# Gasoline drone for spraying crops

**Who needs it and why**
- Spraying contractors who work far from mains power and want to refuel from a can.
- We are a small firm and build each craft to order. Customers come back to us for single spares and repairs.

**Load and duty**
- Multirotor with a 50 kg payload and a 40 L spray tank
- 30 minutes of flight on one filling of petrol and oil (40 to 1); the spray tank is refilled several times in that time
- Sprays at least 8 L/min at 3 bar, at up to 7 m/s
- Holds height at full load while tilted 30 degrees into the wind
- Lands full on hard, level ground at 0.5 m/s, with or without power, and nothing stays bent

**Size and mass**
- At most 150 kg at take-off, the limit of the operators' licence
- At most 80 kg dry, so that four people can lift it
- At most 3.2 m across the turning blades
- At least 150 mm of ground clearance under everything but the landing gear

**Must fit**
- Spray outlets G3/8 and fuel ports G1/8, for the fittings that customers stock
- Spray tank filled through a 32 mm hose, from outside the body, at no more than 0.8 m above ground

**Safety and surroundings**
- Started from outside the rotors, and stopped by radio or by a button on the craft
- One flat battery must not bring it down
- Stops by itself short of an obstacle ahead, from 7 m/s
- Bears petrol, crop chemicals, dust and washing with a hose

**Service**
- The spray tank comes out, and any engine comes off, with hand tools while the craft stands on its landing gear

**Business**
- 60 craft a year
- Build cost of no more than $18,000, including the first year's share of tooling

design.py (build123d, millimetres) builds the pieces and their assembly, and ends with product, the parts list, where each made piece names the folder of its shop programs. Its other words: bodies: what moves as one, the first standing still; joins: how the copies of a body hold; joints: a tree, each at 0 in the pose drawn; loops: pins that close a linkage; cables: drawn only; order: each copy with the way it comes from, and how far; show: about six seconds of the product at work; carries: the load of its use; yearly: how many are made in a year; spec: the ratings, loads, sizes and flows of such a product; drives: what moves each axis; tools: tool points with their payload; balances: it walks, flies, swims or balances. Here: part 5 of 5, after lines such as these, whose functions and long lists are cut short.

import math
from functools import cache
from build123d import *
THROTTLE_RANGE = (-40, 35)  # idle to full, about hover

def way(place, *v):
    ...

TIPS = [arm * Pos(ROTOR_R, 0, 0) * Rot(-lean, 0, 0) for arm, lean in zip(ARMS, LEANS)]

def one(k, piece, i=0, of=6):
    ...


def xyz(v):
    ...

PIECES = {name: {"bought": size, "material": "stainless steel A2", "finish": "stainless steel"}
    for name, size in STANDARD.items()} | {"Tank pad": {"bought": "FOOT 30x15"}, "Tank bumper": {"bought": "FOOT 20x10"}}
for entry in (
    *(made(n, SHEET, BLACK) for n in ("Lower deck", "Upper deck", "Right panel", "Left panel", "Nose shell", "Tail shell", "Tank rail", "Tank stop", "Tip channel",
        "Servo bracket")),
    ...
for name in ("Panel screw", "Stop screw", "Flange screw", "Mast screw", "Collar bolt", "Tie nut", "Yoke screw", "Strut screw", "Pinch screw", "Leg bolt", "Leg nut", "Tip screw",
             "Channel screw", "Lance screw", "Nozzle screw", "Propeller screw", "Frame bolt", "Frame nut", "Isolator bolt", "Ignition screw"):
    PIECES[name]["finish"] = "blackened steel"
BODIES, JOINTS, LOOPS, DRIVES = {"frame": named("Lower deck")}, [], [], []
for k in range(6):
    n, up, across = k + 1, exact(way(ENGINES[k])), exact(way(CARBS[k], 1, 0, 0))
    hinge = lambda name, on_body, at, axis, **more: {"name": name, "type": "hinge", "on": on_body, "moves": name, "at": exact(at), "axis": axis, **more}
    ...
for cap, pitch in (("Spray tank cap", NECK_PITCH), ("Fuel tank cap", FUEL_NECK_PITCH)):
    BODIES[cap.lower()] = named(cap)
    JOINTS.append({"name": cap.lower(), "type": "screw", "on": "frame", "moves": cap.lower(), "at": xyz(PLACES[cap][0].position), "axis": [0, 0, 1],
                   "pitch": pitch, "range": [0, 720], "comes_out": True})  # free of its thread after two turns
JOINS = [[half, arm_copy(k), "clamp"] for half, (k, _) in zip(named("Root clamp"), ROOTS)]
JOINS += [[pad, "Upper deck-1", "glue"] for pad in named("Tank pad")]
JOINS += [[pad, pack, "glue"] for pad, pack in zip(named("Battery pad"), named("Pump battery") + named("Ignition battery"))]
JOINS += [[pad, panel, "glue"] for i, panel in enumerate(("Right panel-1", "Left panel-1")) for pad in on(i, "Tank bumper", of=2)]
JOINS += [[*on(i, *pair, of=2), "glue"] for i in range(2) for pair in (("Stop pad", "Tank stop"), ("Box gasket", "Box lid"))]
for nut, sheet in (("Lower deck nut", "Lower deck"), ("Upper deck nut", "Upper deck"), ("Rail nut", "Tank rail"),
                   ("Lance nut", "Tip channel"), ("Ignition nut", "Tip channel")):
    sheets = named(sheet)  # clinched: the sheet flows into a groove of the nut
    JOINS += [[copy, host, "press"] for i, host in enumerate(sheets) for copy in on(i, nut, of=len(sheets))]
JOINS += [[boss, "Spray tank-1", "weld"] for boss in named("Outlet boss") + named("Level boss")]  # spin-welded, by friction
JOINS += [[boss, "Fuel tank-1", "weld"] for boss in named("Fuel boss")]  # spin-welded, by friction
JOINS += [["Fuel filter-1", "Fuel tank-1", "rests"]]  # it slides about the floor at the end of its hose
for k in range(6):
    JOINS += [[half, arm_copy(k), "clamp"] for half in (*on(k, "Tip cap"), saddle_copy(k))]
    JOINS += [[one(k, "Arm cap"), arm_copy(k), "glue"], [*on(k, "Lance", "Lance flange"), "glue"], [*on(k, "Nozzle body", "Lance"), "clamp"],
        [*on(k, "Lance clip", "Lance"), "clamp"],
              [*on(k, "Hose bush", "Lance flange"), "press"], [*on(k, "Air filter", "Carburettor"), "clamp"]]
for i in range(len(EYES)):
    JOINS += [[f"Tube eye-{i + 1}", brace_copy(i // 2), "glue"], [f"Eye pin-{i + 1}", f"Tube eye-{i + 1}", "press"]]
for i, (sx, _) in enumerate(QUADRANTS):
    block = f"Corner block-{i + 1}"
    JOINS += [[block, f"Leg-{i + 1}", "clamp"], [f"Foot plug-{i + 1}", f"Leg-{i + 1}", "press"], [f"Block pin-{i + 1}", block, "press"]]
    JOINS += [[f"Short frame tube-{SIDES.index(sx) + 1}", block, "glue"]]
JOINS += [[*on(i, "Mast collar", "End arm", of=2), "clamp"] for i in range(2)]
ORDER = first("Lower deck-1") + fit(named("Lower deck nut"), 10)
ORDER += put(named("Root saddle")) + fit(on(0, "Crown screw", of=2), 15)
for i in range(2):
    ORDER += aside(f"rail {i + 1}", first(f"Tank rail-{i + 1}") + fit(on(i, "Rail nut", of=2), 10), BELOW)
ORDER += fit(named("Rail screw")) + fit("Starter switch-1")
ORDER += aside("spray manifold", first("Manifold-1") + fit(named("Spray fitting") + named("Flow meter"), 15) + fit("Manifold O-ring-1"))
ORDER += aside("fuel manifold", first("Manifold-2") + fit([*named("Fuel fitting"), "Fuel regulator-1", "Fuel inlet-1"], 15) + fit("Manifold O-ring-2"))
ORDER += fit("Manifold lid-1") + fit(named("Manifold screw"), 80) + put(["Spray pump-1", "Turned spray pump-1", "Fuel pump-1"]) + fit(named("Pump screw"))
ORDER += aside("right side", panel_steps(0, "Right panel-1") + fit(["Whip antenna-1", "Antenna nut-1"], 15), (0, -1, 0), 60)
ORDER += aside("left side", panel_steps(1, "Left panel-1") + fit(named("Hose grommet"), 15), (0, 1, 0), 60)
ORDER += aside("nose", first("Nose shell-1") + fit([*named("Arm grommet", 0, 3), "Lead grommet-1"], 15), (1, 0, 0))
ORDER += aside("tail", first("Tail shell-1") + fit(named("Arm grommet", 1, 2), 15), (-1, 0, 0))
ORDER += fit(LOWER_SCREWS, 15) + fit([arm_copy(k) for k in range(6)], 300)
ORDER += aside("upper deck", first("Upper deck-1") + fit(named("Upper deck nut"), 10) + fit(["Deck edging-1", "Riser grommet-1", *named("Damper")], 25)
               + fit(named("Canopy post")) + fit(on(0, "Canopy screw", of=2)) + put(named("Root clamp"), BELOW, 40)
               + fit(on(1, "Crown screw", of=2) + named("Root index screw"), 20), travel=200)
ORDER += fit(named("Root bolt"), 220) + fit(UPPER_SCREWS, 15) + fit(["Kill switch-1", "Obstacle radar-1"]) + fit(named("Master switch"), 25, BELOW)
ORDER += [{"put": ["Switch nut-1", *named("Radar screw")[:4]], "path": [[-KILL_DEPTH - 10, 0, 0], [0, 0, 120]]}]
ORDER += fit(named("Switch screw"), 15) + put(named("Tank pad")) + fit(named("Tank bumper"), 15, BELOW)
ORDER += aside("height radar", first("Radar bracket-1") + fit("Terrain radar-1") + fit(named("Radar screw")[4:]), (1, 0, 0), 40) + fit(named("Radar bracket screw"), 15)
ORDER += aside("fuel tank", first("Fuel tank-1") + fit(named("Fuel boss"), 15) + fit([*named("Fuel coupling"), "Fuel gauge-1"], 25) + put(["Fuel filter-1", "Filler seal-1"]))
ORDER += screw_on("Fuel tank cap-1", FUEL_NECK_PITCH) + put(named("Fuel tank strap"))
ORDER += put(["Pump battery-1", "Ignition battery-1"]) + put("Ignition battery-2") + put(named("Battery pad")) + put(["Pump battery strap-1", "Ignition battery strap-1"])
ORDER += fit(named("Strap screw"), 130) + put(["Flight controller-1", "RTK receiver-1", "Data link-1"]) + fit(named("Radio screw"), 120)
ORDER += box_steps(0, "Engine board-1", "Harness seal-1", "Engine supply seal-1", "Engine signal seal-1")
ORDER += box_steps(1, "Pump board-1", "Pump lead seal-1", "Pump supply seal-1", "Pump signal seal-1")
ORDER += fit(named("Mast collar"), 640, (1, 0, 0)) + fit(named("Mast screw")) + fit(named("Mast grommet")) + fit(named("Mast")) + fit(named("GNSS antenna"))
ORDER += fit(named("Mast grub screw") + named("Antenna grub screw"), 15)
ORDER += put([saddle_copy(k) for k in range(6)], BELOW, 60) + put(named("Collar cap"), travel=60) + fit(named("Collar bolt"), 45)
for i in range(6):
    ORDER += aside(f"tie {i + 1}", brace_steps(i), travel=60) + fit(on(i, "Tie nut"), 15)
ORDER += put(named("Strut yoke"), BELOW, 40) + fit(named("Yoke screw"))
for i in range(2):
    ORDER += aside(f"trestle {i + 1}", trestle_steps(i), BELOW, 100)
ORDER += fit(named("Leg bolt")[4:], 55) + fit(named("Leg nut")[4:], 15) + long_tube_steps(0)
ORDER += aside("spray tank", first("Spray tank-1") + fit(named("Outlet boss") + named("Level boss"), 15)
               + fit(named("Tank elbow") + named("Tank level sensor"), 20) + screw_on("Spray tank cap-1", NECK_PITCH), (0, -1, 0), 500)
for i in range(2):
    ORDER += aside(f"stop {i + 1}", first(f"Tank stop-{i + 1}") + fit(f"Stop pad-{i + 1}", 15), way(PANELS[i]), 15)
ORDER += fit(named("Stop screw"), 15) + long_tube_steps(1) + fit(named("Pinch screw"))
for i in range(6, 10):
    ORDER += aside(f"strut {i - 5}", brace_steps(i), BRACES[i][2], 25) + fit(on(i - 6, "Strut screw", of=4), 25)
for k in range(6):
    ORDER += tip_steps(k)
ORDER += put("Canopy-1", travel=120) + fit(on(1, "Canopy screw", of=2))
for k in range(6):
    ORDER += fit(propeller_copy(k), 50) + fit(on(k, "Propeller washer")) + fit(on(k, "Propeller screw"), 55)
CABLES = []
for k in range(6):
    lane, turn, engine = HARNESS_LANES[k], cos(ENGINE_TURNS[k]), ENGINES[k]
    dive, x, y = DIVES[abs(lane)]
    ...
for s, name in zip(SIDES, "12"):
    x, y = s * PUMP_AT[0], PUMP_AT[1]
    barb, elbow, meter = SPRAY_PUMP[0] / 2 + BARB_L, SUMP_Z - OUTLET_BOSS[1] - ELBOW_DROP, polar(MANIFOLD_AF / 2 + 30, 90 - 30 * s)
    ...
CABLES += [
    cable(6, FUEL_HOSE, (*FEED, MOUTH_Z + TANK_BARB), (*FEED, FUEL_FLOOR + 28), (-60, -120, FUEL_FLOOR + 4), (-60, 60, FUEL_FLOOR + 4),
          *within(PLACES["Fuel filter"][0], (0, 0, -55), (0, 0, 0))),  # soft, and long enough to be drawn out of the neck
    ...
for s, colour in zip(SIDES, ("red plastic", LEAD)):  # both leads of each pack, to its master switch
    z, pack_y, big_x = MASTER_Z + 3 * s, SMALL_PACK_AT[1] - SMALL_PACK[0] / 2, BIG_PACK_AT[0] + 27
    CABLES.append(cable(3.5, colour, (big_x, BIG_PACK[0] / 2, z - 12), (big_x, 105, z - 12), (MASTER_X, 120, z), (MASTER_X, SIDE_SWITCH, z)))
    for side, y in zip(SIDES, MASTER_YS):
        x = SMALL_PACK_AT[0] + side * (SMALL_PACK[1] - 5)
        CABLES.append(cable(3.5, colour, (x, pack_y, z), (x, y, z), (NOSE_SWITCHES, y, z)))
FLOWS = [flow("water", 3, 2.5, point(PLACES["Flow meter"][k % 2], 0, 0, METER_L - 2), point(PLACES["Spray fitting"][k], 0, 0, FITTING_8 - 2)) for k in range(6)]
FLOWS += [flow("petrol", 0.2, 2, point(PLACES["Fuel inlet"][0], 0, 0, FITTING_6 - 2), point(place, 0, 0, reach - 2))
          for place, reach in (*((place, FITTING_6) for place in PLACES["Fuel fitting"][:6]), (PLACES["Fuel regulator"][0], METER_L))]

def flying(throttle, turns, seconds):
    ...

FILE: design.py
product = {
    "name": "Gasoline spraying hexacopter, 40 L",
    "yearly": 60,
    "pieces": PIECES,
    "bodies": BODIES,
    "joins": JOINS,
    "joints": JOINTS,
    "loops": LOOPS,
    "drives": DRIVES,
    "balances": True,
    "tools": [{"on": "Spray tank-1", "at": [0, 0, 380], "payload_kg": 50}],
    "carries": [{"on": ["Spray tank-1"], "newtons": 490}],
    "order": ORDER,

    # Rails. Each of the three packs has a master switch with a 30 A breaker and a charging socket, outside.
    # 7.4 V, 12 A peak, from two ignition batteries, either of which flies the craft alone. On the engine board every arm draws from both through its own two diodes,
    #   and has a 2 A fuse for its servo (1 A) and a 1.5 A fuse and a transistor for its ignition (0.8 A), by one five-core harness
    #   (servo plus, ignition plus, ground, throttle pulse, speed); each ignition feeds its two plugs, its Hall sensor and its servo.
    #   An ignition is live while ARM is high, unless the flight controller raises that engine's CUT: a reset, a lost link or an open signal lead stops nothing.
    #   ARM comes through the stop button's two contacts, side by side. The radio's kill output, on a lead and socket of its own, pulls it down.
    #   ARM low cuts all ignitions, all pumps and the starters, and the controller reads it. The radio stops the engines while they run;
    #   the button, which lies between two rotors, keeps them dead while hands are on the craft.
    # 5 V, 1.7 A, from a regulator on each board to the controller's two supply inputs; through it RTK receiver, data link and both radars. It reads all three packs' volts.
    # 22.2 V, 6 A (21 A while starting), from the pump battery to the pump board: two spray pumps (2.7 A, a 5 A fuse each), on transistors that the controller pulses;
    #   the fuel pump (0.7 A, 2 A fuse), which runs while ARM is high; two flow meters, the level switch and the fuel gauge on a fused branch of its 5 V;
    #   and a 20 A fuse for the starter switch, which feeds one starter at a time (20 A for 3 s) by a two-core lead in each arm.
    # Spray: two outlets, two pumps, two flow meters, manifold, six hoses, six nozzles. Fuel: weighted pick-up, pump (1.3 L/min on a low pack, for 0.87 at most),
    #   manifold, six carburettors, and a regulated return. A stopped pump's valve lets nothing siphon, but opens to the carburettors' own pumps.
    "cables": CABLES,
    "show": [flying(THROTTLE_RANGE[0], 0.4, 1), flying(THROTTLE_RANGE[1], 1.8, 2), flying(0, 3, 1.5)],
    # The volts are the pumps' rail and the watts both rails together; the engines burn 0.47 L/min, which sets the half hour
    "spec": {"grams": 70000, "volts": 22.2, "watts": 205, "run_hours": 0.5, "flows": FLOWS, "mates": [["Outlet boss-1", "G3/8"], ["Fuel boss-1", "G1/8"]],
             "loads": [{"on": one(k, "Mount plate"), "newtons": 290, "way": xyz(way(TIPS[k]))} for k in (0, 1)] + [{"in": "Manifold-1", "bar": 3}]},
}
